**Kick-off: fixed-wing surveillance drone**

State police and civil-protection services ask us for an unmanned aircraft that watches roads, coast and fires for a whole shift. Each order is for one customer, who adds equipment of his own and wants single damaged parts replaced quickly. We expect 12 aircraft a year. It is a premium product: reliability comes before price, but tooling must pay at that number.

**What it must do**
- Patrol at about 25 m/s for 8 hours, under autopilot.
- Show daylight and thermal video all round, from the horizon to straight down. The camera must be protected during take-off and landing.
- Carry 8 kg of customer's equipment besides the camera, near the balance point, with a fused 28 V supply.
- Hold command and video links over 50 km in line of sight.
- Reach a landing place after any one engine failure.

**Limits**
- Take-off mass up to 75 kg; span up to 5.5 m, for the customers' shelters.
- For the road, no packed piece longer than 2.4 m or wider than 0.85 m. Two people rig it in 30 minutes with hand tools.
- Flight loads of 3 g at full mass.
- It rolls off and lands on paved or graded strips, touching down at up to 1.5 m/s of sink.
- Air up to 40 °C, strong sun, dust and showers; petrol will be spilt on it.

**Interfaces**
- The aircraft's main supply is 28 V DC.
- Fuel is ordinary petrol with oil, filled from outside by a 3 mm hose.

**Making**
We machine, cut and bend sheet, work wood, form plastics and print in house. Outside suppliers offer casting, moulding, laminating, extrusion, welding, plating and circuit boards.

Please bring a layout with the load cases worked out, and say plainly which targets still need a test.

---

**Load cases**

The dry-mass budget is 40 kg. With 8 kg of equipment and 16 l of petrol (11.7 kg) that makes 60 kg. My sum of the groups comes nearer 45 kg dry, or 64.7 kg in all. I size everything for 64.5 kg, or 633 N, which is within 0.5% of that. At 25 m/s the dynamic pressure is 383 Pa.

**Decisions**

1. **A 5 m wing that comes apart.** Wing area is 1.94 m², which needs a lift coefficient of 633 / (383 × 1.94) = 0.85 on patrol. A 4 m wing of equal area would add about 9 N of induced drag, for eight hours. The outer panels part 720 mm from the centre. The centre wing is 1.44 m wide, too wide to travel on the pod, so it lifts out after four M6 bolts.

2. **Two engines in line.** One engine can't meet the failure case. Engines on the wing would stand some 0.5 m off centre, and 53 N of thrust on one side (633 / 12, if lift is twelve times drag) would yaw the aircraft with 27 N m. One pulls at the nose and one pushes behind the pod, so a failure leaves no thrust on one side. Each is a bought 60 cc flat twin of 4 kW.

3. **Two tail booms.** A single boom can't pass the rear propeller. Booms 640 mm apart leave a 495 mm propeller 50 mm of air on each side; the 570 mm front propeller would have 13 mm. The rear one therefore has more pitch, 380 against 250 mm. The booms are 45 × 1.2 mm aluminium tube. A tail load of 383 Pa × 0.364 m² = 139 N, shared by two, bends each by 70 N × 1.48 m = 103 N m, or 61 MPa in its ground end at patrol speed. 3 g needs about 35 m/s (at a lift coefficient of 1.3), which doubles that to some 120 MPa.

4. **Tube spars.** At 3 g an outer panel lifts 625 N, centred 0.80 m from its joint: 500 N m. A 40 × 2 mm joiner in 7075-T6 takes that at 236 MPa. It plugs 235 mm into the 45 mm centre spar. The worst place lies further out, where the 25 × 2 mm outer spar leaves the joiner: 246 N m / 770 mm³ = 320 MPa, against a yield of about 503.

5. **Formed skins on a plywood frame.** Laminate would be lighter, but each skin occupies its mould for about a day. Formed sheet needs a tool too, yet comes off it in minutes, and a spare is cheap. The pod's shells, decks and hatches are PET, which bears petrol; it softens near 70 °C, so they are painted white. The wing and tailplane have 1 mm skins of the same white-painted PET, with PET strips inside their leading edges. Polycarbonate would stand more heat and save about 0.5 kg, but petrol attacks it where paint is missing. In the wing they lie on poured rigid foam, which keeps them from buckling. Two plywood keels run from firewall to firewall and carry wing, gear and tanks.

6. **One servo size for every surface.** Full dynamic pressure on an aileron, acting at mid-chord, gives 383 × 0.065 × 0.039 = 1.0 N m. The servo gives 1.1 N m continuously and 3.2 at peak. The elevator reaches 1.45 N m on the same harsh assumption, which is allowed only briefly. At 35 m/s these moments double, to 2.0 and 2.9 N m, and stay under the peak. Arm and horn are both 30 mm, so the surface turns as the servo does. The surfaces are nylon sections bonded on a 12 mm tube, which is also their hinge.

7. **A sprung bow for the main wheels.** Sprung struts would need housings in the belly; one bent plate needs four bolts. Each leg takes ½ × 32 kg × 1.5² = 36 J. At an estimated 32 N/mm that is 1.52 kN, which acts 277 mm outboard of the gear plate's support. Across the bolt holes the stress is 1,520 × 277 / 1,113 = 378 MPa. 6061-T6 would yield at 276, so the bow is 10 mm 7075-T6. It is bent cold across the grain at an inside radius of 110 mm, which stretches the outer fibre by 1/23, or 4.3%. Two nut plates lead the load into 12 mm plywood frames.

8. **A steered, sprung nose leg.** The parked load is about 633 × 132 / 1,044 = 80 N. The spring has 72 N of preload and 9 N/mm over 30 mm; a bump ring takes the rest. The front propeller clears the ground by 110 mm, and by about 59 mm with the nose leg fully down.

9. **A camera that draws into the belly.** A fixed ball would hang 97 mm below the belly, in the way of stones from the nose wheel. A screw lifts the turret by 100 mm; with some 2 kg moving, 3 g asks 60 N of its 150 N. Lowered, the ball still clears the ground by 156 mm. Swinging a balanced ball to 120°/s in 0.1 s takes an estimated 0.02 N m at tilt and 0.08 at pan, besides the wind, against motors of 0.2 and 0.42 N m.

10. **Tanks ahead of and behind the wing.** Two 8 l tanks in series stand in walled bays, and the rear one empties first. I estimate the balance point at 132 to 169 mm ahead of the main axle. The payload floor lies 168 mm ahead.

11. **One 28 V bus.** Both alternators feed it, and a battery takes over when they stop. A board under the front hatch fuses each load. Fore and aft, wires run outboard of the left keel and hoses outboard of the right one, so no wire enters a tank bay. The radios and the autopilot stand on a 3 mm aluminium floor over the open gear well, which spreads their heat.

**Making**

- Pod shells, decks, hatches and wing skins: vacuum-formed and trimmed. Their shapes draw off one tool each.
- Frames, most ribs and most floors: laser-cut birch plywood with tabs that set the frame square.
- Cowl, fins, control surfaces, covers and turret shells: sintered nylon, since 12 sets a year don't pay for moulds.
- Tube spars and booms: sawn tube, ground or honed where they plug together with 0.08 mm of play.
- Bow: laser-cut, bent, then drilled, so that the holes stay true.
- Fork: milled. Hubs, nose leg and pan parts: turned.
- Bought: engines, propellers, servos, tanks, tyres, bearings, brakes, camera, motors, radios, autopilot, battery and lock pins.

**Assembly and service**

1. Build keels, bulkheads and gear box into a frame, and add both firewalls with engines, nose leg, cowl and propellers.
2. Bond it into the lower shell; fit bow, brakes and wheels.
3. Bond the floors and the fixed decks.
4. Put in autopilot, radios, tanks, battery, turret and power board by the ways they come out again.
5. Lower the centre wing in, bolt it, and close deck and hatches.
6. Plug in the booms, add the tailplane, then slide on the outer panels.

Four screws free the lower cowl with the propeller in place. Each control-surface servo comes out on its own cover. Outer panels, booms with their fins, and the tailplane are changed whole, as in rigging. Quick replacement of single parts is missed for the control surfaces, whose hinge blocks and hinge lugs are bonded in and must be screwed instead. It is also missed for the wing skins, the lower shell and the fixed decks; a repair for these has to be worked out.

**Check against the brief**

The changes asked for above and below are not yet in the model that follows. They all hold up its release.

| Target | Verdict |
|---|---|
| Span 5.5 m | Met: 5.00 m over the tips |
| Packed 2.4 × 0.85 m | Met: pod 2.12 m long; outer panel with its probe 0.75 m wide |
| 75 kg at take-off | Met by estimate: 60 to 64.7 kg; to be weighed |
| 8 kg of equipment, 28 V | Met while an alternator runs: at 3 g the load bends the 6 mm plywood floor to only about 6 MPa, and the 3 A fuse gives 84 W. On the battery alone the socket falls to about 21.6 V; does the customer's equipment bear that? Only about 104 mm is free under the spar, so bulky loads won't fit |
| Petrol by a 3 mm hose | Met: filler valve on the wing deck |
| 25 m/s for 8 h | To be tested; allows 11.7 / 8 = 1.46 kg of petrol an hour |
| One engine failed | To be tested; the front propeller's pitch speed is only 29 m/s, so on it alone the aircraft will slow. If it can't hold height above the stall, at about 20 m/s, that propeller needs more pitch |
| 3 g | To be tested: the tube spars hold by calculation; the wing is to be proof-loaded |
| 1.5 m/s of sink, graded strips | To be tested: the bow holds by calculation; drop test due, also on one wheel and on the nose leg. At 2 m/s the bolt section reaches yield |
| Camera view | Met in travel: endless pan, tilt −10 to 100°. Missed in places: the landing gear and the front propeller cross part of the picture. Can the customer accept that? A clear view needs retracting gear and another place for the front engine |
| Camera protected | Missed in part: drawn in, the ball ends 3 mm inside the belly; the well has no door, so dust and some stones can still reach it. It must get one that slides aft along the outside of the belly before the turret comes down, clear of the camera's view; room for its drive has to be worked out |
| 50 km links | To be tested |
| Rigging in 30 minutes | To be tested: 26 screws and four lock pins |
| 40 °C, sun, dust, showers, petrol | Missed for petrol, the rest to be tested; the video transmitter may run about 39 K above the air in flight, and petrol vapour can pass over each tank's front wall and both keels, under the hatches, and through the keels' hose notches. The vapour's ways must be sealed and each tank bay aired to the outside; seals that still let the tanks and their hoses lift out, and the air's way in and out of each bay, have to be worked out. A painted, foam-backed sample of the wing's PET has to show that it doesn't soften while the foam sets and stays clear of 70 °C in the sun |
| Premium cost, 12 a year | Not costed; no piece needs an injection mould or a die |

The firewalls are varnished plywood. They part the engines from the tanks but are not fireproof, which I state to the customer. A burning aircraft can fall on people, so each must get a stainless steel sheet on its engine side, fireproof seals round wires and hoses, and a fuel valve on its tank side that shuts when the engine stops, or a burnt hose would siphon petrol into the fire. The front engine's plywood box, whose tabs run through its firewall, must become steel. The box's form and its joint with the sheet, the valves' places and leads, and the added mass have to be worked out.

design.py (build123d, millimetres) builds the pieces and their assembly, and ends with product, the parts list, where each made piece names the folder of its shop programs. Its other words: bodies: what moves as one, the first standing still; joins: how the copies of a body hold; joints: a tree, each at 0 in the pose drawn; stops: copies that meet at the end of a range; loops: pins that close a linkage; couples: gears, screws, belts and cables; rolls: how it runs on the floor; springs: their two ends; cables: drawn only; order: each copy with the way it comes from, and how far; show: about six seconds of the product at work; along: threaded on before the wire is fixed; carries: the load of its use; yearly: how many are made in a year; spec: the ratings, loads, sizes and flows of such a product; drives: what moves each axis; tools: tool points with their payload; unit: two parts of one bought reducer or screw. Part 1 of 5:

FILE: design.py
"""X runs along the span to the left wing, y aft, z up; the origin lies on the ground under the main axle."""

import math
from bisect import bisect
from functools import cache
from itertools import accumulate

from build123d import *


GLUE, PRESS, SEAT = 0.15, 0.03, 0.015  # bond line; interference of pins, and of bearings in their seats
WEDGE_T = 1.8  # a pair of wedge-lock washers
EDGE_BREAK = 0.3  # on the bow, the boom cheeks and the boom sockets, which are too long to tumble; not drawn
UP, DOWN = (Align.CENTER, Align.CENTER, Align.MIN), (Align.CENTER, Align.CENTER, Align.MAX)
HANDS = (1, -1)  # left, right

CHINE = 406  # height of the chine and of the wing's chord plane
NOSE_Y, FRONT_Y, REAR_Y, CONE_Y = -1315, -960, 380, 580
POD_WALL, COWL_WALL, HATCH_WALL = 1.5, 2, 1.2
POD_STEP, POD_FULLNESS = 20, 2.6
# y, half width, width of the roll-off at the chine, its sharpness, height and half width of the crown, the same of the hull
POD_ROWS = [
    (NOSE_Y, 44, 44, 0, 33, 400, 55, 400),
    (-1305, 72, 72, 0, 46, 300, 66, 320),
    (-1285, 100, 100, 0, 61, 240, 80, 260),
    (-1250, 121, 110, 0, 75, 220, 94, 240),
    (-1200, 131, 110, 0, 87, 220, 108, 230),
    (-1100, 137, 110, 0, 99, 225, 125, 230),
    (FRONT_Y, 143, 110, 0, 103, 230, 138, 225),
    (-750, 164, 85, 0, 105, 205, 151, 215),
    (-550, 189, 60, 0, 105, 195, 157, 210),
    (-440, 211, 48, 0, 105, 200, 156, 210),
    (-360, 240, 45, 0, 105, 215, 156, 210),
    (-280, 275, 45, 0, 105, 232, 156, 210),
    (-180, 290, 50, 0.1, 105, 240, 156, 210),
    (-40, 285, 60, 0.4, 105, 240, 156, 210),
    (100, 244, 70, 0.8, 105, 245, 156, 210),
    (200, 215, 70, 0.8, 105, 250, 154, 210),
    (REAR_Y, 184, 60, 0.6, 103, 250, 148, 205),
    (480, 150, 90, 0.4, 80, 250, 116, 220),
    (CONE_Y, 62, 62, 0.3, 26, 300, 40, 300),
]
FRONT_HATCH, REAR_HATCH = (-950, -480, 126, 140), (-60, 350, 154, 132)  # from y, to y, half widths there
HATCH_LAP, HATCH_R = 18, 28
FRONT_HATCH_SCREWS, REAR_HATCH_SCREWS = (-910, -860, -725, -600, -510), (-25, 60, 145, 230, 315)
DECK_SEAMS = (FRONT_HATCH[1] - HATCH_LAP, REAR_HATCH[0])  # the wing deck comes off between them
DECK_SCREW_XS, DECK_EDGE, DECK_TAB = ((172,), (60, 160)), 9, (12, 28, 7)  # along each seam, and from it
ANCHOR_D, ANCHOR_H, SEAL_T = 13, 6, 1.2
WHIP_Y, FILLER_AT = -15, (-190, -215)
SWITCHES_AT = [(154, -650), (157, -615), (160, -580)]  # front ignition, rear ignition, master
BLADE_Y, STUB_AT = -905, (-58, -845)
VENT_AT, COCK_AT, COCK_D, DRAIN_YS, DRAIN_D = (70, 350), (-224, -68), 16, (-300, 72, 392), 6  # a drain for each tank bay and for the tail cone
SILENCER_WINDOW = [(28, -1258), (112, -1258), (150, -1240), (150, -1140), (108, -1140), (28, -1168)]
SILENCER_SILL = 14  # above the chine
PLUG_WINDOW = [(-1256, -12), (-1256, -52), (-1205, -50), (-1140, -34), (-1200, -12)]
INLET_AT, INLET_D, INLET_END = (76, -3), 42, -1261
GILL_Y, GILL_Z, GILL_LONG, GILL_HIGH, GILL_RAMP, GILL_LEAN = -975, -58, 100, 62, 8, 26
COWL_LUGS, CONE_LUGS = [(95, 1), (80, -1)], [(168, -1), (85, -1)]  # x, and the half that each screw sits in
COWL_LUG, LUG_SINK, SCREW_SINK = (16, 18, 12), 6, 1.5  # the lug's top and the screw's head, under the skin
SEAM_SCREW_AT, SEAM_BOSS = (117, -1120), (14, 6, 12)  # joins the cowl's halves; width, and heights over and under the chine

# ---- Frames, all of birch plywood
WALL_T, FRAME_T, GEAR_PLATE_T = 8, 6, 12
BAY_FRAME_Y, WING_FRAME_Y, TANK_WALL_Y = -560, -288, 59  # the faces that look into the two tank bays
KEEL_X, FLOOR_Z, GEAR_FRAME_TOP = 106, 291, 360  # the keel's inner face; the floors' upper faces
TAB, GEAR_LAP_Z, PILOT = 30, 330, 2.2  # the pilot hole takes a 2.9 tapping screw
KEEL_TABS, FRONT_TAB_Z, REAR_TABS = (355, 435), 372, (395, 450)
KEEL_FRONT_TOP, KEEL_RISE, SPAR_SLOT_END, HOSE_NOTCH = 400, (-640, -590), -208, (36, 452)  # the notch as length and height of its sill
KEEL_WINDOWS = [(-140, 440, 96, 60), (0, 418, 76, 66)]  # y, z, length, height
KNEE_YS, KNEE_REACH, GALLERY = (-537, 103), 185, (135, 395, 34, 66)  # the way through a knee as x, z, width and height
BOX_X, BOX_FLOOR_Z, BOX_TOP = 45, 300, 445  # the engine box: inner faces of its sides, underside of its floor
FLOOR_RIB_YS, SHELF, SHELF_Z = (-424, 195, 322), (76, 46), 468
LEDGE, TRAY_Z, TRAY_SCREW_Y = (20, 110), 381, 42
LASHINGS, PAYLOAD_SOCKET_AT, BRAKE_WAY = [(x, y) for x in (-55, 55) for y in (-220, -115)], (-200, 352), (0, 335)
NOSE_WAY, STERN_WAY, FUEL_WAYS = (80, 368), (132, 366), [(-122, 400), (-132, 375)]  # holes for wires, and for the hoses fore and aft
GROMMET, FUEL_GROMMET = 25, 10  # their holes
TANK, TANK_R, TANK_YS, TANK_FLOOR, STOPPER = (200, 250, 180), 30, (-424, 195), (72, 4), (34, 13)
STRAP_W, STRAP_T, STRAP_GAP, STRAP_OFF = 25, 1.2, 60, 70

# ---- Wing
LEAD_Y, ROOT_X, PANEL_X, TIP_X = -360, 240, 720, 2480
# chord, camber, swell of the nose
ROOT_FOIL, TIP_FOIL, TAIL_FOIL = (460, 14, 0.25), (265, 10, 0.1), (258, 0, -0.25)
FIN_FOOT_FOIL, FIN_TOP_FOIL = (442, 0, -0.45), (228, 0, -0.2)
SKIN, NOSE_STRIP, NOSE_LAP, WEDGE_SPAN = 1, 0.8, 16, (436, 454)  # a strip laps each leading edge inside, and a wedge closes the centre wing's trailing edge
SPAR_AT, REAR_TUBE_AT = (-250, 12), (-100, 5)  # y, height over the chord plane
SPAR, JOINER, OUTER_SPAR, REAR_TUBE, SMALL_TUBE, HINGE_TUBE = (45, 2.6), (40, 2), (25, 2), (20, 2.1), (16, 1), (12, 1)
BOOM, SOCKET = (45, 1.2), (50, 2.6)
SLIP, LEAD_IN = 0.08, (0.4, 8)  # where tubes plug together, the bore is honed to size and the spigot ground this much under it, with a tapered nose
JOINER_SPAN, OUTER_SPAR_SPAN, DOWEL_SPAN = (485, 1210), (950, 2210), (640, 970)
RIB_T, END_RIB_T = 3, 6
CENTRE_RIB_XS, RIB_XS = (241, 400, 540), (PANEL_X, 960, 1200, 1440, 1700, 1960, 2200, 2462)
WING_PIN_X, PIN_ACCESS, PIN_D, PIN_HOLE, INNER_HOLE = 578, 16, 6, 6.1, 6.2
PIN_NECK, PIN_GRIP = 22, 22  # the handle's length and diameter
WING_PLUG_AT, PLUG_D, PIGTAIL_WAY = (-160, 9), 16, 24
CONDUIT_AT, CONDUIT_D, CONDUIT_BEND, PROBE_LEAD_AT = (-203, 4), 14, (2240, 2340), (-305, 10)  # the leads' way through the foam
# The centre wing stands on a cleat each side, which two bolts draw down on seats on the keel
CLEAT_T, CLEAT_PLAY, CLEAT_FOOT, CLEAT_WALL, WING_BOLT_YS = 12, 0.5, (-17, -3), 7, (-295, -75)
WING_SEAT, SEAT_SCREW = (70, 28), 24
PLATE_NOSE, PLATE_TOP, PLATE_X, PROBE_Z, PROBE_L = -72, 101, 12, 16, 235  # the tip plate, from the tip's leading edge

# ---- Control surfaces: sintered panels of one section, bonded on a tube that is their hinge
SURFACE_R, SURFACE_TAIL, SURFACE_WALL = 10, 78, 1
COVE, COVE_HALF = 6, 11.4  # where the fixed skin ends ahead of the hinge, and its half thickness there
WEB_AHEAD, WEB_T, WING_WEB, TAIL_WEB, FIN_WEB = 12, 3, 21.9, 21.7, 21.1  # the rear spars: place, thickness and heights
BLOCK_W, END_PLAY, TONGUE = 14, 1, (8, 8)
ROOT_BLOCK_W, MIDDLE_BLOCK_W, JOURNAL = 26, 30, 12
WING_PANEL, WING_PANELS, ELEVATOR_PANEL, RUDDER_PANELS = 279.5, 3, 310.5, (104, 172)
HINGE_LUG_R = 9  # a lug carries the tube where two panels of a flap or aileron meet
HORN_T, HORN_R, THROTTLE_R, LINK, RUDDER_LINK = 3, 30, 18, 60, 170
BALL_W, ROD_END_L, ROD_IN = 6, 21, 8
SLOT_W = 16
# Standard servo, 40 x 20, with ears on 49.5 x 10
SERVO_L, SERVO_W, SERVO_AXIS, SERVO_UP, SERVO_DOWN, SERVO_EARS = 40.4, 20, 10.1, 10, 26.7, 54.5
SERVO_HOLES = [(x, y) for x in (-34.85, 14.65) for y in (-5, 5)]
EAR_T, SPLINE_D, ARM_TOP = 2.5, 5.9, 18.6
CRADLE_BACK, CRADLE_FRONT, CRADLE_DEEP, CRADLE_FOOT = LINK - WEB_AHEAD - WEB_T, 19, 30, (3, 40)
# A servo's cover, from where the pushrod's plane crosses the servo's axis
COVER_AT, COVER, COVER_R, COVER_T, COVER_GAP = (-34.5, 10), (55, 65), 4.5, 1.2, 0.5
COVER_SCREWS, COVER_SEAT, POST_D, BOSS_D = [(-11.5, 37), (-56, 37), (-56, -16)], (8, 10), 8.6, 7  # the seat as heights of the post's foot and the screw's head

# ---- Booms and tail
BOOM_X, BOOM_Z = 320, 441
SOCKET_SPAN, BOOM_SPAN, BOOM_PIN_Y, BAND_YS = (-40, 335), (150, 1720), 250, (335, 735)
SADDLE_HALF, SADDLE_Y, SADDLE_WALL, FAIRING_R = 25, -215, 2.5, 28.5
CHEEK_T, CHEEK_SPAN, CHEEK_R, CHEEK_WAY, SOCKET_PIN_YS = 5, (-284, 40), 13, (-163, 9, 18), (-25, 85)  # the way as y, height and diameter
SOCKET_SLIT, CLAMP = (3, 40), (58, 14)  # width and length; outside and length
RUDDER_Y, FIN_FOOT_Z, FIN_WALL, WICK_Y = 1912, 402, 1.3, 1820
FIN_FAIRING, BLISTER = (25.5, 8, -60), (76, 28, 8)  # radii at boom and tail, and where it ends; length, radius and offset
TAIL_LEAD_Y, TAIL_Z, TAIL_HALF, TAIL_TIP = 1750, 750, 639.5, 65
TAIL_SPAR_AT, TAIL_WIRE_AT, TAIL_SCREWS, TAIL_RIB_XS, HARD_RIB_W = 70, 98, (42, 125), (110, 480, 625), 14

# ---- Engines; y runs from the propeller hub toward the firewall
FRONT_HUB, REAR_HUB = (0, -1320, 395), (0, 600, 455)
CYLINDER_Y, MOUNT_Y, FIREWALL_Y, MOUNT_PITCH = 105, 160, 220, 70
EXHAUST_X, EXHAUST_Z, EXHAUST_BOLT, SILENCER_HS = 66, 42, 21, (50, 35)
FRONT_STUB, REAR_STUBS = (108, 0, 20, 44), [(-32, -10, 20, 36), (-50, 10, 20, 36)]  # x, y, lean, length
THROTTLE_AT = (33, FIREWALL_Y - CRADLE_BACK - LINK, -58)
BUFFER_H, SPACER_D, LUG_THICK, PLUG_CAP = 20, 14, 6, 36
FRONT_PROP, REAR_PROP = (570, 250), (495, 380)  # diameter, pitch
FRONT_BLADE, REAR_BLADE = -26, 10
PILOT_D, PROP_PCD, PROP_T, BACKPLATE_T, PROP_WASHER_T, PILOT_L = 10, 29, 22, 4, 4, 57
SPINNER_WALL, SPINNER_SEAT, BLADE_SLOT = 1, 1.5, (44, 28, 8)  # the slot as width, depth and corner
SPINNER_POST = (10, 2.4)
SPINNER = [(44.5, 0), (43, 20), (37.5, 42), (28, 64), (16.5, 84), (6.5, 97)]  # radius, distance from the hub

# ---- Landing gear
WHEEL_D, TRACK, NOSE_LEG_Y = 118, 684, -1044
B608, B6001, B6802, B6806 = (8, 22, 7), (12, 28, 8), (15, 24, 5), (30, 42, 7)
MAIN_WHEEL, NOSE_WHEEL = (72, 34, 44, 6, 30.5, 32, B6001), (88, 22, 26, 2, 15, 36, B608)  # hub diameter and width, tyre width, depth of the dish, radii of its floor and its mouth, bearing
BRAKE_D, BRAKE_GAP, ARMATURE_T, ARMATURE_PCD, BRAKE_SCREWS = 60, 0.2, 3.8, 46, [(10, -12), (-10, -12)]
MAIN_SLEEVE, AXLE_HOLE, HUB_SHOULDER = (18, 2.9), 12.2, 1.5  # the M12 axle clamps sleeves and inner rings to the bow
BOW_T, BOW_TOP, BOW_X, BOW_FOOT, BOW_WIDE, BOW_NARROW = 10, 270, 310, 38, 80, 34
BOW_R, BOW_ANGLE, BOW_SHOULDER = 11 * BOW_T, 34, 102  # hard plate, bent cold across its grain, with flat seats for the gear plate and the axles
BOW_TAPER = (135, 245)  # from x, to x, between the bends
BOW_OPENING = 182  # across the belly
BOW_BOLT, NUT_PLATE = (48, 20), (30, 12)  # the plate as width and thickness
FORK_GAP, FORK_LEG, FORK_W, FORK_END, FORK_CROWN = 30, 4, 22, 11, (121, 133)
STRUT_D, STRUT_TOP, STRUT_STROKE, STRUT_PIN_Z, SPIGOT_D = 16, 265, 30, 232, 12
STRUT_COLLAR, BUMP_CRUSH = (24, 10), 10  # past its stroke the collar squeezes the bump ring by up to this
FORK_PIN, STRUT_PIN, STRUT_SLOT = 3, 4, 4.2
BARREL_D, BARREL_SPAN = 25, (190, 380)
SPRING_TOP, SPRING_BORE, STRUT_BORE_TOP = 370, 15.7, 308
HOUSING_SPAN, HOUSING_D, HOUSING_FLANGE, HOUSING_PCD, HOUSING_RING_T = (295, 340), 36, 58, 47, 3
BUSH = (25, 28, 16.5, 35, 1.5)  # bore, outside, length, flange and its thickness
AXLE_SLEEVE, BARREL_SLEEVE, BARREL_PLAY, ARM_SCREW = (12, 1.9), (32, 3.4), 0.3, 4.5
LEG_SPRING = (15, 2.5, 22, 113)  # outside, wire, active coils, free length

# ---- Camera turret, drawn into the belly; heights from the tilt axis
TURRET_AT, LIFT, WELL_D = (0, -700, 314), 100, 146
BALL_R, BALL_HALF, BALL_WALL, FACE_Y, FACE_FLAT = 58, 42, 2.5, -25, -50
FACE_SCREWS = [(x, z) for x in (-20, 20) for z in (-38, 38)]
CAMERA, LENSES, CAMERA_SCREWS = (56, 70, 44), [(-12, 24), (14, 18)], [(16, 0), (-16, 0)]
YOKE_R, YOKE_HALF, YOKE_SPAN, TILT_MOTOR, TILT_PCD = 70, 64, (62, 74), (46, 18), 22
TRUNNION_SPIGOT, TRUNNION_BORE, TRUNNION_COLLAR = (14, 4), 9, (17.4, 3)
PAN_FLANGE, PAN_PCD, PAN_HOUSING_D, PAN_HOUSING_PCD = 47, 40, 62, 56
PAN_BEARING_Z, STACK_Z, STACK, ENCODER_Z = 81, 102, (50, 35, 26, 14), 121
CARRIAGE_Z, CARRIAGE_T, BASE_Z, BASE_T = 128, 8, -8, 3
GUIDES_AT, LEAD_SCREW_AT, DAMPERS_AT = [(76, 40), (-76, 40)], (0, 98), [(70, -62), (-70, -62), (70, 84), (-70, 84)]
GUIDE_BUSH, GUIDE_TOP = (8, 15, 45), 152
CLIP, CLIP_GROOVE = (28.6, 1.5), 1.6  # DIN 471 30 x 1.5
SLIP_ROTOR_D, SLIP_Z, PAN_WAY = 8, 112, (14, 12)  # the way lets the wires bend out of the shaft
HOME_SENSOR, HOME_X, GYRO = (12, 8, 15), -55, (20, 20, 8)
SLACK_X, SLACK_YS, SLACK_R = 65, (-195, -170, -25), 20  # the loop of the carriage's leads: its reach to the left, its corners and their radius
NEMA17, NEMA17_DEEP = 31, 4.5  # pitch and depth of the lift motor's tapped holes

# ---- Electrics
BATTERY, BATTERY_Y = (150, 96, 76), -872
BATTERY_PLUG = (56, 54)  # x and height, on its aft face
BOARD, BOARD_CORNER, BOARD_HOLES, BOARD_Y, BOARD_LIFT = (180, 110, 1.6), 3, (160, 100), -867, 12
# Where each lead meets the power board
BOARD_PLUGS = {
    "front ignition": (-66, -46), "rear ignition": (-50, -46), "command radio": (-34, -46), "video transmitter": (-18, -46), "autopilot supply": (-4, -46), "payload": (11, -46), "turret": (30, -46), "left brake": (52, -46), "right brake": (64, -46),
    "right regulator": (-78, 6), "rectifier": (-78, -22), "battery": (78, -22), "left regulator": (78, 6),
    "right wing": (-63, 46), "right boom": (-46, 46), "rear throttle": (-34, 46), "autopilot": (-7, 46), "front throttle": (20, 46), "steering": (32, 46), "left boom": (45.5, 46), "left wing": (63.5, 46),
}
PEG_SPANS, PEG_Y, PEG_D = {"rectifier": 12.3, "battery": 16}, -3.2, 3  # holes for the pegs of the Mega-Fit headers
LUG_T, LUG_OUT = 3.5, 5
# Sealed units as length, width and height
AUTOPILOT, RADIO, VIDEO, REGULATOR, IGNITION = (64, 52, 26), (64, 44, 20), (64, 44, 22), (44, 30, 14), (56, 36, 22)
RECTIFIER, RECEIVER, TURRET_DRIVER = (64, 50, 28), (44, 36, 16), (70, 50, 18)
REAR_FLOOR_T, METAL_PILOT = 3, 2.3  # the aluminium floor under the radios, and its holes for 2.9 tapping screws

# ---- Worked out from the sizes above
TRAIL_Y = LEAD_Y + ROOT_FOIL[0]
SWEEP = math.degrees(math.atan2(ROOT_FOIL[0] - TIP_FOIL[0], TIP_X - PANEL_X))
HINGE_LONG = (TIP_X - PANEL_X) / math.cos(math.radians(SWEEP))
WING_SURFACE = WING_PANELS * WING_PANEL
FLAP_AT = ROOT_BLOCK_W + END_PLAY
MIDDLE_BLOCK_AT = FLAP_AT + HORN_T + WING_SURFACE + END_PLAY
AILERON_AT = MIDDLE_BLOCK_AT + MIDDLE_BLOCK_W + END_PLAY
TIP_BLOCK_AT = AILERON_AT + HORN_T + WING_SURFACE + END_PLAY
PANELS_AT = [at + HORN_T + k * WING_PANEL for at in (FLAP_AT, AILERON_AT) for k in range(WING_PANELS)]
HINGE_LUGS_AT = [at for k, at in enumerate(PANELS_AT) if k % WING_PANELS]
RUDDER_AT = FIN_FOOT_Z + BLOCK_W + END_PLAY
TOP_BLOCK_AT = RUDDER_AT + sum(RUDDER_PANELS) + HORN_T + END_PLAY
ELEVATOR_Y = TAIL_LEAD_Y + TAIL_FOIL[0] - SURFACE_TAIL
BOX_FRONT_Y = FRONT_HUB[1] + FIREWALL_Y
SPINNER_TIP = SPINNER[-1][1] + SPINNER_SEAT
CLIP_Z = PAN_BEARING_Z + 2 * B6806[2]
AXLE_Z, FORK_PIN_Z = WHEEL_D / 2, sum(FORK_CROWN) / 2
GEAR_FRAME_Y = (BOW_WIDE + 2 + GEAR_PLATE_T) / 2
REAR_FLOOR_Z, GEAR_BOX_Y = GEAR_FRAME_TOP + REAR_FLOOR_T, GEAR_FRAME_Y + GEAR_PLATE_T / 2
BULKHEAD_YS = (BAY_FRAME_Y - FRAME_T / 2, WING_FRAME_Y + FRAME_T / 2, TANK_WALL_Y - FRAME_T / 2)
KEEL_OUT = KEEL_X + FRAME_T
CLEAT_X, CHEEK_X = KEEL_OUT + CLEAT_PLAY, SADDLE_HALF + GLUE
CHEEK_XS, CORE_X = (BOOM_X - CHEEK_X - CHEEK_T, BOOM_X + CHEEK_X), BOOM_X + CHEEK_X + CHEEK_T + 1
BOARD_Z = TRAY_Z + FRAME_T + BOARD_LIFT
BUMP_Z = FORK_CROWN[1] + STRUT_COLLAR[1] + STRUT_STROKE
BOW_BOLTS = [(x * BOW_BOLT[0], y * BOW_BOLT[1]) for x in HANDS for y in HANDS]
MOUNTS = [(x * MOUNT_PITCH / 2, z * MOUNT_PITCH / 2) for x in HANDS for z in HANDS]


# ======== Lines of the wing and the pod


def foil_height(section, along, side):
    """Height of an aerofoil's upper (1) or lower (-1) face over its chord. All sections are alike at the cove."""
    chord, camber, swell = section
    cove = chord - SURFACE_TAIL - COVE

    def naca(u):
        return 0.2969 * math.sqrt(u) - 0.123 * u - 0.3516 * u**2 + 0.2843 * u**3 - 0.1015 * u**4

    rest = max(1 - along / cove, 0)
    half = COVE_HALF * naca(along / chord) / naca(cove / chord) * (1 + swell * rest)
    return side * half + camber * 6.75 * along / cove * rest**2


def foil_line(section, side, inset=0.0, end=None):
    """Points of that face from the leading edge to the cove, or to end, set in by inset."""
    end = end or section[0] - SURFACE_TAIL - COVE
    points = [(inset, 0)]
    for k in range(1, 19):
        along = end * (k / 18) ** 2
        slope = (foil_height(section, along + 0.01, side) - foil_height(section, along - 0.01, side)) / 0.02
        step = side * inset / math.hypot(1, slope)
        points.append((along + step * slope, foil_height(section, along, side) - step))
    return points


def curve(points):
    return Edge.make_spline([Vector(p) for p in points], parameters=list(range(len(points))))


def loop(*lines):
    """A closed wire through runs of points: smooth along each run, straight from one run to the next."""
    edges = []
    for run, following in zip(lines, lines[1:] + lines[:1]):
        if len(run) > 1:
            edges.append(curve(run))
        if (Vector(run[-1]) - Vector(following[0])).length > 1e-6:
            edges.append(Edge.make_line(run[-1], following[0]))
    return Wire(edges)


def foil_wire(section, inset=0.0, end=None):
    """The whole section in the XY plane, its nose at the origin."""
    return loop(foil_line(section, 1, inset, end)[::-1] + foil_line(section, -1, inset, end)[1:])


def foil_prism(section, width, inset=0.0, end=None, lead=0):
    """A length of wing about x = 0, its leading edge at y = lead."""
    return Solid.extrude(Plane.YZ.offset(-width / 2) * Pos(lead, 0) * Face(foil_wire(section, inset, end)), (width, 0, 0))


def skin_wire(section, side, x, end=None):
    outer, inner = ([(x, y, z) for y, z in foil_line(section, side, inset, end)] for inset in (0, SKIN))
    return loop(outer, inner[::-1])


def pod_row(y):
    """The pod's sizes at y, on curves that pass through its rows and never overshoot them."""
    k = min(max(bisect([row[0] for row in POD_ROWS], y) - 1, 0), len(POD_ROWS) - 2)

    def rate(i, n):
        i = min(max(i, 0), len(POD_ROWS) - 2)
        return (POD_ROWS[i + 1][n] - POD_ROWS[i][n]) / (POD_ROWS[i + 1][0] - POD_ROWS[i][0])

    def slope(i, n):
        before, after = rate(i - 1, n), rate(i, n)
        return 2 * before * after / (before + after) if before * after > 0 else 0

    a, b = POD_ROWS[k], POD_ROWS[k + 1]
    h = b[0] - a[0]
    t = (y - a[0]) / h
    return [(1 + 2 * t) * (1 - t) ** 2 * a[n] + t * (1 - t) ** 2 * h * slope(k, n) + t * t * (3 - 2 * t) * b[n] + t * t * (t - 1) * h * slope(k + 1, n) for n in range(1, 8)]


@cache
def pod_section(y, side):
    """Half width, and height over x, of the pod's upper (1) or lower (-1) half: a crown on a shelf that rolls off to the chine.
    Beside the wing the shelf is as high as the wing's root, so that the two blend."""

    def terms(at):
        wide, fall, sharp, *rest = pod_row(at)
        high, dome = rest[:2] if side > 0 else rest[2:]
        roll = lambda x: (math.sqrt(max(1 - (1 - min((wide - x) / fall, 1)) ** 2, 0) + sharp**2) - sharp) / (math.hypot(1, sharp) - sharp)
        crown = lambda x: max(1 - (x / dome) ** POD_FULLNESS, 0) ** 2
        return wide, high, roll, crown

    root = min(max(y, LEAD_Y + 1), TRAIL_Y)
    _, high, roll, crown = terms(root)
    shelf = (abs(foil_height(ROOT_FOIL, root - LEAD_Y, side)) / roll(ROOT_X) - high * crown(ROOT_X)) / (1 - crown(ROOT_X))
    wide, high, roll, crown = terms(y)
    return wide, lambda x: roll(abs(x)) * (shelf + (high - shelf) * crown(abs(x)))


@cache
def pod_trace(y, side, inset, thick=0):
    """Fine points (x, height) from beyond the chine to the middle, inset under the skin, for a frame of that thickness."""

    def point(at, turn):
        wide, height = pod_section(at, side)
        return complex(x := wide * math.cos(turn), height(x))

    points = []
    for k in range(161):
        turn = k * math.pi / 320
        here = point(y, turn)
        way = point(y, turn + 0.001) - point(y, max(turn - 0.001, 0))
        way /= abs(way)
        lean = abs(((point(y + 0.5, turn) - point(y - 0.5, turn)) / way).imag)
        points.append(here + 1j * way * (inset * math.hypot(1, lean) + lean * thick / 2))
        if k == 0:
            points.insert(0, points[0] - 60 * way)
    points[-1] = complex(0, points[-1].imag)
    return points


def pod_line(y, side, inset=0.0, floor=0.0, thick=0, count=20):
    """Points (x, z) across one half of the pod from floor to floor, closer where it bends."""
    trace = pod_trace(y, side, inset, thick)
    k = max(i for i, p in enumerate(trace) if p.imag <= floor or i == 0)
    a, b = trace[k], trace[k + 1]
    trace = [a + (b - a) * (floor - a.imag) / (b.imag - a.imag), *trace[k + 1 :]]
    run = [0, *accumulate(abs(b - a) for a, b in zip(trace, trace[1:]))]
    half = []
    for n in range(count + 1):
        s = run[-1] * (0.35 * n / count + 0.65 * (n / count) ** 2)
        i = min(bisect(run, s) - 1, len(run) - 2)
        half.append(trace[i] + (trace[i + 1] - trace[i]) * (s - run[i]) / (run[i + 1] - run[i]))
    return [(p.real, side * p.imag) for p in half] + [(-p.real, side * p.imag) for p in half[-2::-1]]


def at_y(y, line):
    return [(x, y, z) for x, z in line]


def stations(start, end, step=POD_STEP):
    count = round((end - start) / step)
    return [start + (end - start) * k / count for k in range(count + 1)]


def pod_skin(side, outer, inner):
    """The layer of the pod between two insets, from firewall to firewall."""
    return Solid.make_loft([loop(at_y(y, pod_line(y, side, outer)), at_y(y, pod_line(y, side, inner))[::-1]) for y in stations(FRONT_Y, REAR_Y)])


def pod_outline(y, inset, thick=0):
    """Upper and lower line of a whole section, meeting at the chine."""
    upper, lower = pod_line(y, 1, inset, 0, thick), pod_line(y, -1, inset, 0, thick)
    wide = min(upper[0][0], lower[0][0])
    return [[(wide, 0), *[p for p in line[1:-1] if abs(p[0]) < wide or abs(p[1]) > 1], (-wide, 0)] for line in (upper, lower)]


def pod_solid(ys, inset):
    wires = []
    for y in ys:
        upper, lower = pod_outline(y, inset)
        wires.append(loop(at_y(y, upper), at_y(y, lower)[::-1]))
    return Solid.make_loft(wires)


def frame_face(y, thick):
    """The outline of a frame whose middle lies at y, about the chine."""
    upper, lower = pod_outline(y, POD_WALL + GLUE / 3, thick)
    return Face(loop(upper, lower[::-1]))


def inner_reach(y, side, x=None, z=None, thick=0):
    """Inside the shell at y: the height over the chine at x, or the half width at that height."""
    trace = pod_trace(y, side, POD_WALL + GLUE, thick)
    share = (lambda p: x - p.real) if z is None else (lambda p: p.imag - abs(z))
    a, b = next((a, b) for a, b in zip(trace, trace[1:]) if share(a) <= 0 <= share(b))
    found = a + (b - a) * share(a) / (share(a) - share(b))
    return side * found.imag if z is None else found.real


def facing(point, way, x_dir=None):
    """A place whose z points along way."""
    return Location(Plane(point, x_dir=x_dir, z_dir=way))


def on_pod(x, y, side):
    """A place on the pod's skin, about the chine; its z points out and its y aft."""
    height = lambda dx, dy: pod_section(y + dy, side)[1](x + dx)
    out = Vector(height(-0.5, 0) - height(0.5, 0), height(0, -0.5) - height(0, 0.5), side)
    return facing((x, y, side * height(0, 0)), out, Vector(0, 1, 0).cross(out))


def square_to_pod(x, y, side):
    """The same, but with its z in the plane of the frames."""
    height = pod_section(y, side)[1]
    out = Vector(height(x - 0.5) - height(x + 0.5), 0, side)
    return facing((x, y, side * height(x)), out, Vector(0, 1, 0).cross(out))


def ring(radius, count, start=0):
    return [(radius * math.cos(a), radius * math.sin(a)) for a in (math.radians(start + 360 * k / count) for k in range(count))]


def tube(section, length):
    with BuildPart() as part:
        Cylinder(section[0] / 2, length, align=UP)
        Hole(section[0] / 2 - section[1])
    return part.part


def turned(outline):
    """A round piece about z from its outline of radii and heights."""
    with BuildPart() as part:
        with BuildSketch(Plane.XZ):
            with BuildLine():
                Polyline(*outline, close=True)
            make_face()
        revolve(axis=Axis.Z)
    return part.part


def bond_plane(side):
    """Where an upper (1) or a lower (-1) half ends, with room for the glue between them."""
    return Plane((0, 0, side * GLUE / 2), z_dir=(0, 0, side))


def mirrored(shape, plane=Plane.YZ):
    with BuildPart() as part:
        add(shape.mirror(plane))
    return part.part


# ======== Places that several pieces share

POD = Pos(0, 0, CHINE)
ACROSS = Location(Plane.XZ)  # stands a flat piece across the pod; its thickness runs forward
LENGTHWISE = Location(Plane.YZ)  # stands it along the pod; its thickness runs to the left
FLIP = Rot(0, 180, 0)
# Hinge lines: x along the hinge, y aft
WING_HINGES = [Pos(hand * PANEL_X, TRAIL_Y - SURFACE_TAIL, CHINE) * Rot(0, 90 - 90 * hand, 0) * Rot(0, 0, -SWEEP) for hand in HANDS]
RUDDER_HINGES = [Pos(hand * BOOM_X, RUDDER_Y, 0) * Rot(0, -90, 0) for hand in HANDS]
ELEVATOR_HINGE = Pos(0, ELEVATOR_Y, TAIL_Z)
ENGINES = [Pos(FRONT_HUB), Pos(REAR_HUB) * Rot(0, 0, 180)]
TURRET = Pos(TURRET_AT)
HORN_OFF = BALL_W / 2 + HORN_T  # from the pushrod's plane to the far face of horn and arm
# Linkages: the driven axis is x, the servo lies along -y, and horn and arm point along z or against it.
# Name, place, that sign, their radius, the pushrod's length, and how the servo's case is turned about its output.
LINKAGES = [
    ("left flap", WING_HINGES[0] * Pos(FLAP_AT - BALL_W / 2, 0, 0) * FLIP, 1, HORN_R, LINK, 0),
    ("right flap", WING_HINGES[1] * Pos(FLAP_AT - BALL_W / 2, 0, 0) * FLIP, -1, HORN_R, LINK, 0),
    ("left aileron", WING_HINGES[0] * Pos(AILERON_AT - BALL_W / 2, 0, 0) * FLIP, 1, HORN_R, LINK, 0),
    ("right aileron", WING_HINGES[1] * Pos(AILERON_AT - BALL_W / 2, 0, 0) * FLIP, -1, HORN_R, LINK, 0),
    ("left rudder", RUDDER_HINGES[0] * Pos(RUDDER_AT + RUDDER_PANELS[0] - BALL_W / 2, 0, 0) * FLIP, -1, HORN_R, RUDDER_LINK, 0),
    ("right rudder", RUDDER_HINGES[1] * Pos(RUDDER_AT + RUDDER_PANELS[0] - BALL_W / 2, 0, 0) * FLIP, 1, HORN_R, RUDDER_LINK, 0),
    ("elevator", ELEVATOR_HINGE * Pos(HORN_OFF - HORN_T / 2, 0, 0), -1, HORN_R, LINK, 0),
    ("steering", Pos(0, NOSE_LEG_Y, BARREL_SPAN[1] + HORN_OFF) * Rot(0, 0, 180) * Rot(0, -90, 0), -1, HORN_R, LINK, -90),
    ("front throttle", ENGINES[0] * Pos(THROTTLE_AT) * Rot(180, 0, 0), 1, THROTTLE_R, LINK, 180),
    ("rear throttle", ENGINES[1] * Pos(THROTTLE_AT) * Rot(180, 0, 0), 1, THROTTLE_R, LINK, 180),
]
EARS_X = -BALL_W / 2 - ARM_TOP  # from the pushrod's plane to the face that the servo's ears lie on
BAYS = [place * Pos(0, -link, 0) for _, place, _, _, link, _ in LINKAGES]
ON_EARS = facing((EARS_X, 0, 0), (1, 0, 0), (0, -1, 0))
SERVOS = [bay * Rot(turn, 0, 0) * ON_EARS for bay, (*_, turn) in zip(BAYS, LINKAGES)]
HATCH_SCREWS = [
    [on_pod(hand * (fore + (aft - fore) * (y - start) / (end - start) - HATCH_LAP / 2), y, 1) for y in ys for hand in HANDS]
    for (start, end, fore, aft), ys in ((FRONT_HATCH, FRONT_HATCH_SCREWS), (REAR_HATCH, REAR_HATCH_SCREWS))
]
HATCH_TOP = GLUE + HATCH_WALL
WHIP, FILLER, BLADE, STUB = on_pod(0, WHIP_Y, 1), on_pod(*FILLER_AT, 1), on_pod(0, BLADE_Y, -1), on_pod(*STUB_AT, -1)
VENT, COCK = on_pod(*VENT_AT, -1), on_pod(*COCK_AT, -1)
DRAINS = [on_pod(0, y, -1) for y in DRAIN_YS]
# On the wing deck; each place's y points to its seam
DECK_SCREWS = [on_pod(hand * x, seam + way * DECK_EDGE, 1) * Rot(0, 0, 90 + 90 * way) for seam, xs, way in zip(DECK_SEAMS, DECK_SCREW_XS, HANDS) for x in xs for hand in HANDS]
COWL_SCREWS, CONE_SCREWS = ([square_to_pod(hand * x, y, side) for x, side in lugs for hand in HANDS] for lugs, y in ((COWL_LUGS, FRONT_Y - COWL_LUG[1] / 2), (CONE_LUGS, REAR_Y + COWL_LUG[1] / 2)))
SEAM_SCREWS = [Pos(hand * SEAM_SCREW_AT[0], SEAM_SCREW_AT[1], 0) for hand in HANDS]
SWITCHES = [on_pod(x, y, 1) for x, y in SWITCHES_AT]
# Sealed units: name, size, and the place of the foot
UNITS = [
    ("Autopilot", AUTOPILOT, Pos(0, -22, REAR_FLOOR_Z)),
    ("Command radio", RADIO, Pos(76, 0, REAR_FLOOR_Z) * Rot(0, 0, 90)),
    ("Video transmitter", VIDEO, Pos(-76, 0, REAR_FLOOR_Z) * Rot(0, 0, 90)),
    *[("Servo regulator", REGULATOR, facing((hand * 74, FRONT_Y + WALL_T, 448), (0, 1, 0), (0, 0, 1))) for hand in HANDS],
    ("Ignition unit", IGNITION, facing((BOX_X + FRAME_T, -1030, 424), (1, 0, 0), (0, 1, 0))),
    ("Ignition unit", IGNITION, facing((82, REAR_Y, 425), (0, 1, 0), (0, 0, 1))),
    ("Rectifier", RECTIFIER, facing((-BOX_X - FRAME_T, -1030, 412), (-1, 0, 0), (0, 1, 0))),
    ("Satellite receiver", RECEIVER, Pos(0, TANK_WALL_Y - FRAME_T - SHELF[1] / 2, SHELF_Z)),
    ("Turret driver", TURRET_DRIVER, facing((0, FRONT_Y + WALL_T, 468), (0, 1, 0), (1, 0, 0))),
]
UNIT_LUGS = [[place * Pos(hand * (size[0] / 2 + LUG_OUT), 0, 0) for hand in HANDS] for _, size, place in UNITS]
BOARD_SCREWS = [(0, 0)] + [(x * BOARD_HOLES[0] / 2, y * BOARD_HOLES[1] / 2) for x in HANDS for y in HANDS]
BOARD_POSTS = [(x, BOARD_Y + y) for x, y in BOARD_SCREWS]
TRAY_SCREWS = [(hand * (KEEL_X - LEDGE[0] / 2), BOARD_Y + way * TRAY_SCREW_Y) for hand in HANDS for way in HANDS]
TANK_TUBES = [(-STOPPER[0] / 2 - 9, way * 5, TANK[2] / 2 + 7) for way in (-1, 1)]  # pickup, breather
ARMATURE_SCREWS = ring(ARMATURE_PCD / 2, 3, 90)
PROP_BOLTS = ring(PROP_PCD / 2, 4, 45)


def lug_holes(units, axes):
    """Where the screws of those units go, in the plane of a frame (XZ), a side (YZ) or a floor (XY)."""
    spots = [POD.inverse() * lug for k in units for lug in UNIT_LUGS[k]]
    return [tuple(getattr(spot.position, axis) for axis in axes) for spot in spots]


# ======== Pod


def hatch_outline(hatch, inset=0):
    start, end, fore, aft = hatch
    with BuildSketch() as outline:
        Polygon((fore - inset, start + inset), (aft - inset, end - inset), (inset - aft, end - inset), (inset - fore, start + inset), align=None)
        fillet(outline.vertices(), HATCH_R - inset)
    return outline.sketch


def pod_shell(side, start, end):
    with BuildPart() as shell:
        add(pod_skin(side, 0, POD_WALL))
        split(bisect_by=bond_plane(side))
        with Locations((0, (start + end) / 2, 0)):
            Box(800, end - start - GLUE, 400, mode=Mode.INTERSECT)
        with Locations((ROOT_X + 50, 0, 0), (-ROOT_X - 50, 0, 0)):
            Box(100, 1200, 200, mode=Mode.SUBTRACT)  # open to the wing
    return shell.part


def drills(holes):
    return [place * Solid.make_cylinder(d / 2, 12, Plane.XY.offset(-6)) for place, d in holes]


def upper_shell_holes():
    return [(place, 3.4) for place in HATCH_SCREWS[0]] + [(place, 6.2) for place in SWITCHES]


def wing_deck_holes():
    return [(place, 4.5) for place in DECK_SCREWS] + [(FILLER, 10)]


def rear_deck_holes():
    return [(place, 3.4) for place in HATCH_SCREWS[1]]


def lower_shell_holes():
    return [(BLADE, 8), (STUB, 6.2), (VENT, 4.2), (COCK, COCK_D)] + [(place, DRAIN_D) for place in DRAINS[:2]]


def belly_openings():
    with BuildSketch() as openings:
        with Locations(TURRET_AT[:2]):
            Circle(WELL_D / 2)
        RectangleRounded(BOW_OPENING, BOW_WIDE + 2, 4)
    return openings.sketch


def front_opening():
    """It runs out at the wing deck, so that the front tank lifts straight out."""
    start, end, fore, aft = FRONT_HATCH
    return hatch_outline((start, end + HATCH_R, fore, aft + 1), HATCH_LAP)


def make_upper_shell():
    """The deck ahead of the wing."""
    with BuildPart() as shell:
        add(pod_shell(1, FRONT_Y, DECK_SEAMS[0]))
        extrude(front_opening(), amount=150, mode=Mode.SUBTRACT)
        add(drills(upper_shell_holes()), mode=Mode.SUBTRACT)
    return shell.part


def make_wing_deck():
    """Comes off to reach the front tank and the payload, and to lift the centre wing out for the road case."""
    with BuildPart() as deck:
        add(pod_shell(1, *DECK_SEAMS))
        add(drills(wing_deck_holes()), mode=Mode.SUBTRACT)
    return deck.part


def make_rear_deck():
    with BuildPart() as deck:
        add(pod_shell(1, DECK_SEAMS[1], REAR_Y))
        extrude(hatch_outline(REAR_HATCH, HATCH_LAP), amount=150, mode=Mode.SUBTRACT)
        add(drills(rear_deck_holes()), mode=Mode.SUBTRACT)
    return deck.part


def make_deck_tab():
    """Bonded under a fixed deck; it reaches under the wing deck with an insert."""
    wide, long, thick = DECK_TAB
    with BuildPart() as tab:
        with BuildSketch():
            with Locations((0, (long - wide) / 2)):
                SlotOverall(long, wide, rotation=90)
            Circle(2.5, mode=Mode.SUBTRACT)
        extrude(amount=-thick)
    return tab.part


def make_lower_shell():
    with BuildPart() as shell:
        add(pod_shell(-1, FRONT_Y, REAR_Y))
        extrude(belly_openings(), amount=-200, mode=Mode.SUBTRACT)
        add(drills(lower_shell_holes()), mode=Mode.SUBTRACT)
    return shell.part


def hatch_holes(hatch):
    screws = [(place, 3.4) for place in HATCH_SCREWS[hatch == REAR_HATCH]]
    return screws + [(WHIP, 8)] * (hatch == REAR_HATCH)


def hatch_lid(hatch):
    with BuildPart() as lid:
        add(pod_skin(1, -HATCH_TOP, -GLUE))
        extrude(hatch_outline(hatch), amount=150, both=True, mode=Mode.INTERSECT)
        add(drills(hatch_holes(hatch)), mode=Mode.SUBTRACT)
    return lid.part


def make_front_hatch():
    return hatch_lid(FRONT_HATCH)


def make_rear_hatch():
    return hatch_lid(REAR_HATCH)


def make_cowl_lug():
    """Bonded on a firewall, with an insert for a screw of the cowl or the tail cone."""
    with BuildPart() as lug:
        Box(*COWL_LUG, align=DOWN)
        Hole(2.5)
    return lug.part


def screw_pads(places):
    """Inside the skin, from the skin to the lugs."""
    return [place * Solid.make_cylinder(7, 2 * LUG_SINK, Plane.XY.offset(-LUG_SINK)) for place in places]


def screw_seats(places):
    seat = turned([(0, -LUG_SINK - 1), (2.25, -LUG_SINK - 1), (2.25, -SCREW_SINK), (4.2, -SCREW_SINK), (4.2, 4), (0, 4)])
    return [place * seat for place in places]


@cache
def whole_cowl():
    ys = [NOSE_Y + (FRONT_Y - NOSE_Y) * (0.15 * k / 24 + 0.85 * (k / 24) ** 2) for k in range(25)]
    outside, room = pod_solid(ys, 0), pod_solid([NOSE_Y - 1, *ys[1:-1], FRONT_Y + 1], COWL_WALL)
    gill_x = inner_reach(GILL_Y, -1, z=GILL_Z) + POD_WALL
    gills = [Pos(hand * gill_x, GILL_Y, GILL_Z) * Rot(0, 90 - hand * (90 - GILL_LEAN), 0) * Rot(0, 0, -GILL_RAMP) for hand in HANDS]
    inlets = [facing((hand * INLET_AT[0], INLET_END, INLET_AT[1]), (0, -1, 0)) for hand in HANDS]
    upper, lower = pod_outline(NOSE_Y, COWL_WALL)
    with BuildPart() as hollow:
        add(room)
        split(bisect_by=Plane.XZ.offset(-NOSE_Y - COWL_WALL), keep=Keep.BOTTOM)  # the mouth behind the spinner has a lip of one wall
        extrude(Face(loop(at_y(NOSE_Y, upper), at_y(NOSE_Y, lower)[::-1])), amount=2 * COWL_WALL, both=True)
        with Locations(*gills):
            with Locations((-COWL_WALL, -GILL_LONG - COWL_WALL, 0)):
                Box(50, GILL_LONG + 10, GILL_HIGH + 2 * COWL_WALL, align=(Align.MIN, Align.MIN, Align.CENTER), mode=Mode.SUBTRACT)
        with Locations(*inlets):
            Cylinder(INLET_D / 2 + COWL_WALL, 70, align=UP, mode=Mode.SUBTRACT)
        add(screw_pads(COWL_SCREWS), mode=Mode.SUBTRACT)
        with BuildSketch(Plane.XY.offset(-SEAM_BOSS[2])):
            for hand in HANDS:
                SlotCenterPoint((hand * (SEAM_SCREW_AT[0] + 15), SEAM_SCREW_AT[1]), (hand * SEAM_SCREW_AT[0], SEAM_SCREW_AT[1]), SEAM_BOSS[0])
        extrude(amount=SEAM_BOSS[1] + SEAM_BOSS[2], mode=Mode.SUBTRACT)
    with BuildPart() as cowl:
        add(outside)
        add(hollow.part, mode=Mode.SUBTRACT)
        with Locations(*gills):  # cooling air leaves by a ramp on each side
            with Locations((0, -GILL_LONG, 0)):
                Box(50, GILL_LONG + 8, GILL_HIGH, align=(Align.MIN, Align.MIN, Align.CENTER), mode=Mode.SUBTRACT)
            with Locations((4, -GILL_LONG, 0)):
                Box(5, 12, GILL_HIGH - 20, mode=Mode.SUBTRACT)
        with Locations(*inlets):
            with Locations((0, 0, -1)):
                Cylinder(INLET_D / 2, 80, align=UP, mode=Mode.SUBTRACT)
        for hand in HANDS:
            with BuildSketch(Plane.XY.offset(SILENCER_SILL)) as window:
                Polygon(*[(hand * x, y) for x, y in SILENCER_WINDOW][::hand], align=None)
                fillet(window.vertices(), 6)
            extrude(amount=120, dir=(0, 0, 1), mode=Mode.SUBTRACT)
            with BuildSketch(Plane.YZ.offset(hand * 88)) as window:
                Polygon(*PLUG_WINDOW, align=None)
                fillet(window.vertices(), 5)
            extrude(amount=70, dir=(hand, 0, 0), mode=Mode.SUBTRACT)
        with BuildSketch(Plane.XY.offset(-100)):  # passes the nose leg
            SlotCenterPoint((0, FRONT_Y), (0, NOSE_LEG_Y), BARREL_D + 5)
        extrude(amount=-60, mode=Mode.SUBTRACT)
        add(screw_seats(COWL_SCREWS), mode=Mode.SUBTRACT)
    return cowl.part


def make_cowl():
    """The upper half; the silencers go in through its windows."""
    with BuildPart() as half:
        add(whole_cowl())
        split(bisect_by=bond_plane(1))
        with Locations(*SEAM_SCREWS):
            Cylinder(2.25, SEAM_BOSS[1], align=UP, mode=Mode.SUBTRACT)
            with Locations((0, 0, SEAM_BOSS[1])):
                Cylinder(4.2, 60, align=UP, mode=Mode.SUBTRACT)
    return half.part

def make_lower_cowl():
    """Comes off by four screws from outside, with propeller and silencers in place, and bares carburettor, plugs, linkages and mounts."""
    with BuildPart() as half:
        add(whole_cowl())
        split(bisect_by=bond_plane(-1))
        with Locations(*SEAM_SCREWS):
            Cylinder(2.5, 9, align=DOWN, mode=Mode.SUBTRACT)
    return half.part


def make_tail_cone():
    """Fairs the hull's end under the pusher engine, whose cylinders stand in the open"""
    ys = stations(REAR_Y, CONE_Y, 10)
    with BuildPart() as hollow:
        add(pod_solid([REAR_Y - 1, *ys[1:-1], CONE_Y + 1], COWL_WALL))
        add(screw_pads(CONE_SCREWS), mode=Mode.SUBTRACT)
    with BuildPart() as cone:
        add(pod_solid(ys, 0))
        add(hollow.part, mode=Mode.SUBTRACT)
        split(bisect_by=Plane.XY.offset(-2), keep=Keep.BOTTOM)
        add(screw_seats(CONE_SCREWS) + drills([(DRAINS[2], DRAIN_D)]), mode=Mode.SUBTRACT)
    return cone.part


# ======== Frames


def keel_tabs(heights):
    return [(hand * (KEEL_X + FRAME_T / 2), z - CHINE) for hand in HANDS for z in heights]


def both_sides(spot):
    return [(hand * spot[0], spot[1] - CHINE) for hand in HANDS]


def engine_holes(hub):
    return [(x, hub[2] - CHINE + z) for x, z in MOUNTS]


def box_tabs():
    return [BOX_FLOOR_Z + 35 - CHINE, BOX_TOP - 35 - CHINE]


def make_front_firewall():
    with BuildPart() as wall:
        with BuildSketch():
            add(frame_face(FRONT_Y + WALL_T / 2, WALL_T))
            with Locations(*[(hand * (BOX_X + FRAME_T / 2), z) for hand in HANDS for z in box_tabs()]):
                Rectangle(FRAME_T + GLUE, TAB + GLUE, mode=Mode.SUBTRACT)
            with Locations(*keel_tabs([FRONT_TAB_Z])):
                Rectangle(FRAME_T + GLUE, TAB + GLUE, mode=Mode.SUBTRACT)
            with Locations(*both_sides(NOSE_WAY)):
                Circle(GROMMET / 2, mode=Mode.SUBTRACT)
            with Locations((FUEL_WAYS[0][0], FUEL_WAYS[0][1] - CHINE)):
                Circle(FUEL_GROMMET / 2, mode=Mode.SUBTRACT)
            with Locations(*lug_holes([3, 4, 9], "XZ")):
                Circle(PILOT / 2, mode=Mode.SUBTRACT)
        extrude(amount=WALL_T)
    return wall.part


def make_rear_firewall():
    with BuildPart() as wall:
        with BuildSketch():
            add(frame_face(REAR_Y - WALL_T / 2, WALL_T))
            with Locations(*engine_holes(REAR_HUB)):
                Circle(3.3, mode=Mode.SUBTRACT)
            with Locations(*keel_tabs(REAR_TABS)):
                Rectangle(FRAME_T + GLUE, TAB + GLUE, mode=Mode.SUBTRACT)
            with Locations((STERN_WAY[0], STERN_WAY[1] - CHINE)):
                Circle(GROMMET / 2, mode=Mode.SUBTRACT)
            with Locations((FUEL_WAYS[1][0], FUEL_WAYS[1][1] - CHINE)):
                Circle(FUEL_GROMMET / 2, mode=Mode.SUBTRACT)
            with Locations(*lug_holes([6], "XZ")):
                Circle(PILOT / 2, mode=Mode.SUBTRACT)
        extrude(amount=WALL_T)
    return wall.part


def bulkhead(y, shelf=False):
    """Shuts a tank bay off between the keels."""
    with BuildPart() as frame:
        with BuildSketch():
            add(frame_face(y, FRAME_T))
            Rectangle(2 * KEEL_X, 400, mode=Mode.INTERSECT)
            with Locations(*keel_tabs(KEEL_TABS)):
                Rectangle(FRAME_T, TAB)
            if shelf:
                with Locations((0, SHELF_Z - FRAME_T / 2 - CHINE)):
                    Rectangle(TAB + GLUE, FRAME_T + GLUE, mode=Mode.SUBTRACT)
        extrude(amount=FRAME_T)
    return frame.part


def make_bay_frame():
    return bulkhead(BULKHEAD_YS[0])


def make_wing_frame():
    return bulkhead(BULKHEAD_YS[1])


def make_tank_wall():
    return bulkhead(BULKHEAD_YS[2], shelf=True)


def knee(y):
    """Props a fixed deck outboard of the keel. Wires pass through it on the left, hoses on the right."""
    x, z, wide, high = GALLERY
    with BuildPart() as part:
        with BuildSketch():
            add(frame_face(y, FRAME_T))
            with Locations((KEEL_OUT, 0)):
                Rectangle(KNEE_REACH - KEEL_OUT, 400, align=(Align.MIN, Align.CENTER), mode=Mode.INTERSECT)
            with Locations(keel_tabs(KEEL_TABS)[1]):
                Rectangle(FRAME_T, TAB)
            with Locations((x, z - CHINE)):
                RectangleRounded(wide, high, 8, mode=Mode.SUBTRACT)
        extrude(amount=FRAME_T)
    return part.part


def make_front_knee():
    return knee(KNEE_YS[0])


def make_rear_knee():
    return knee(KNEE_YS[1])


def make_receiver_shelf():
    """Holds the satellite receiver face up under the rear hatch."""
    with BuildPart() as shelf:
        with BuildSketch():
            with Locations((0, TANK_WALL_Y - FRAME_T)):
                Rectangle(*SHELF, align=(Align.CENTER, Align.MAX))
                Rectangle(TAB, 2 * FRAME_T)
            with Locations(*lug_holes([8], "XY")):
                Circle(PILOT / 2, mode=Mode.SUBTRACT)
        extrude(amount=FRAME_T)
    return shelf.part


def make_keel():
    """Runs from firewall to firewall, carries the wing's seats and walls the tank bays."""
    start, end, low = FRONT_Y + WALL_T, REAR_Y - WALL_T, KEEL_FRONT_TOP - CHINE
    upper, lower = ([(y, inner_reach(y, side, x=KEEL_OUT)) for y in stations(first, end, 16)] for side, first in ((1, KEEL_RISE[1]), (-1, start)))
    slot_start, foot = SPAR_AT[0] - SPAR[0] / 2 - 1, (Align.CENTER, Align.MIN)
    with BuildPart() as keel:
        with BuildSketch():
            add(Face(loop([(start, low)], [(KEEL_RISE[0], low)], upper, lower[::-1])))
            with Locations((start, FRONT_TAB_Z - CHINE), *[(end, z - CHINE) for z in REAR_TABS]):
                Rectangle(2 * WALL_T, TAB)
            with Locations(*[(y, z - CHINE) for y in BULKHEAD_YS for z in KEEL_TABS], *[(y, KEEL_TABS[1] - CHINE) for y in KNEE_YS]):
                Rectangle(FRAME_T + GLUE, TAB + GLUE, mode=Mode.SUBTRACT)
            with Locations((GEAR_FRAME_Y, GEAR_LAP_Z - CHINE), (-GEAR_FRAME_Y, GEAR_LAP_Z - CHINE)):
                Rectangle(GEAR_PLATE_T + GLUE, 100, align=(Align.CENTER, Align.MAX), mode=Mode.SUBTRACT)
            with Locations(((slot_start + SPAR_SLOT_END) / 2, SPAR_AT[1] - SPAR[0] / 2 - 1)):  # the spar lifts out of it
                RectangleRounded(SPAR_SLOT_END - slot_start, 200, 20, align=foot, mode=Mode.SUBTRACT)
            with Locations(*[(y, HOSE_NOTCH[1] - CHINE) for y in TANK_YS]):
                RectangleRounded(HOSE_NOTCH[0], 100, 12, align=foot, mode=Mode.SUBTRACT)
            for y, z, long, high in KEEL_WINDOWS:
                with Locations((y, z - CHINE)):
                    RectangleRounded(long, high, 12, mode=Mode.SUBTRACT)
            with Locations(*[(y, z - CHINE) for y, z in (PAYLOAD_SOCKET_AT, BRAKE_WAY)]):
                Circle((PLUG_D + GLUE) / 2, mode=Mode.SUBTRACT)
            with Locations(*[(y + way * SEAT_SCREW, CLEAT_FOOT[0] - WING_SEAT[1] / 2) for y in WING_BOLT_YS for way in HANDS]):
                Circle(2.25, mode=Mode.SUBTRACT)
        extrude(amount=FRAME_T)
    return keel.part


def make_wing_seat():
    """Bonded and screwed to the keel, and tapped M6 through its height for a wing bolt."""
    with BuildPart() as seat:
        with BuildSketch():
            RectangleRounded(*WING_SEAT, 3)
            with GridLocations(2 * SEAT_SCREW, 0, 2, 1):
                Circle(2, mode=Mode.SUBTRACT)
        extrude(amount=CLEAT_T)
        with Locations(facing((0, 0, CLEAT_PLAY + CLEAT_T / 2), (0, 1, 0))):
            Hole(3)
    return seat.part


def make_gear_frame():
    """Spans from keel to keel at full depth, and laps into both."""
    with BuildPart() as frame:
        with BuildSketch():
            add(frame_face(GEAR_FRAME_Y, GEAR_PLATE_T))
            with Locations((0, GEAR_FRAME_TOP - CHINE)):
                Rectangle(2 * (KEEL_OUT + TAB), 200, align=(Align.CENTER, Align.MAX), mode=Mode.INTERSECT)
            with Locations(*keel_tabs([GEAR_LAP_Z])):
                Rectangle(FRAME_T + GLUE, 100, align=(Align.CENTER, Align.MIN), mode=Mode.SUBTRACT)
            with Locations((0, BOW_TOP + GEAR_PLATE_T / 2 - CHINE)):
                Rectangle(TAB + GLUE, GEAR_PLATE_T + GLUE, mode=Mode.SUBTRACT)
            with Locations(*[(hand * BOW_BOLT[0], BOW_TOP + GEAR_PLATE_T + NUT_PLATE[1] / 2 - CHINE) for hand in HANDS]):
                Rectangle(NUT_PLATE[0] + GLUE, NUT_PLATE[1] + GLUE, mode=Mode.SUBTRACT)
            with Locations((0, GEAR_FRAME_TOP - 35 - CHINE)):
                SlotOverall(90, 30, mode=Mode.SUBTRACT)
        extrude(amount=GEAR_PLATE_T)
    return frame.part


def floor_rib(y):
    """Between the hull and a tank's floor; a notch lets spilt fuel run to the drain."""
    edge = [(x, z - CHINE) for x, z in ((TANK_FLOOR[0] + 8, FLOOR_Z), (TANK[0] / 2 + 1, FLOOR_Z + 19), (KEEL_X, FLOOR_Z + 25), (KEEL_X, 0))]
    with BuildPart() as part:
        with BuildSketch():
            add(frame_face(y, FRAME_T))
            Polygon(*edge[::-1], *[(-x, z) for x, z in edge], align=None, mode=Mode.INTERSECT)
            with Locations((0, inner_reach(y, -1, x=1))):
                Circle(DRAIN_D, mode=Mode.SUBTRACT)
        extrude(amount=FRAME_T)
    return part.part


def make_front_floor_rib():
    return floor_rib(FLOOR_RIB_YS[0])


def make_middle_floor_rib():
    return floor_rib(FLOOR_RIB_YS[1])


def make_rear_floor_rib():
    return floor_rib(FLOOR_RIB_YS[2])


def make_gear_plate():
    with BuildPart() as plate:
        with BuildSketch():
            Rectangle(140, 2 * GEAR_FRAME_Y - GEAR_PLATE_T)
            Rectangle(TAB, 2 * GEAR_FRAME_Y + GEAR_PLATE_T)
            with Locations(*BOW_BOLTS):
                Circle(3.3, mode=Mode.SUBTRACT)
        extrude(amount=GEAR_PLATE_T)
    return plate.part


def make_nut_plate():
    """Bonded on the gear plate and through both gear frames, which take the landing from it. Tapped M6, so that the bow comes off from outside."""
    with BuildPart() as plate:
        with BuildSketch():
            Rectangle(NUT_PLATE[0], 2 * GEAR_BOX_Y)
            with GridLocations(0, 2 * BOW_BOLT[1], 1, 2):
                Circle(3, mode=Mode.SUBTRACT)
        extrude(amount=NUT_PLATE[1])
    return plate.part


def floor_face(start, end, under):
    """A floor between two frames that reaches the hull on both sides."""
    edge = [(inner_reach(y, -1, z=under - CHINE), y) for y in stations(start, end, 45)]
    return Face(loop(edge, [(-x, y) for x, y in edge[::-1]]))
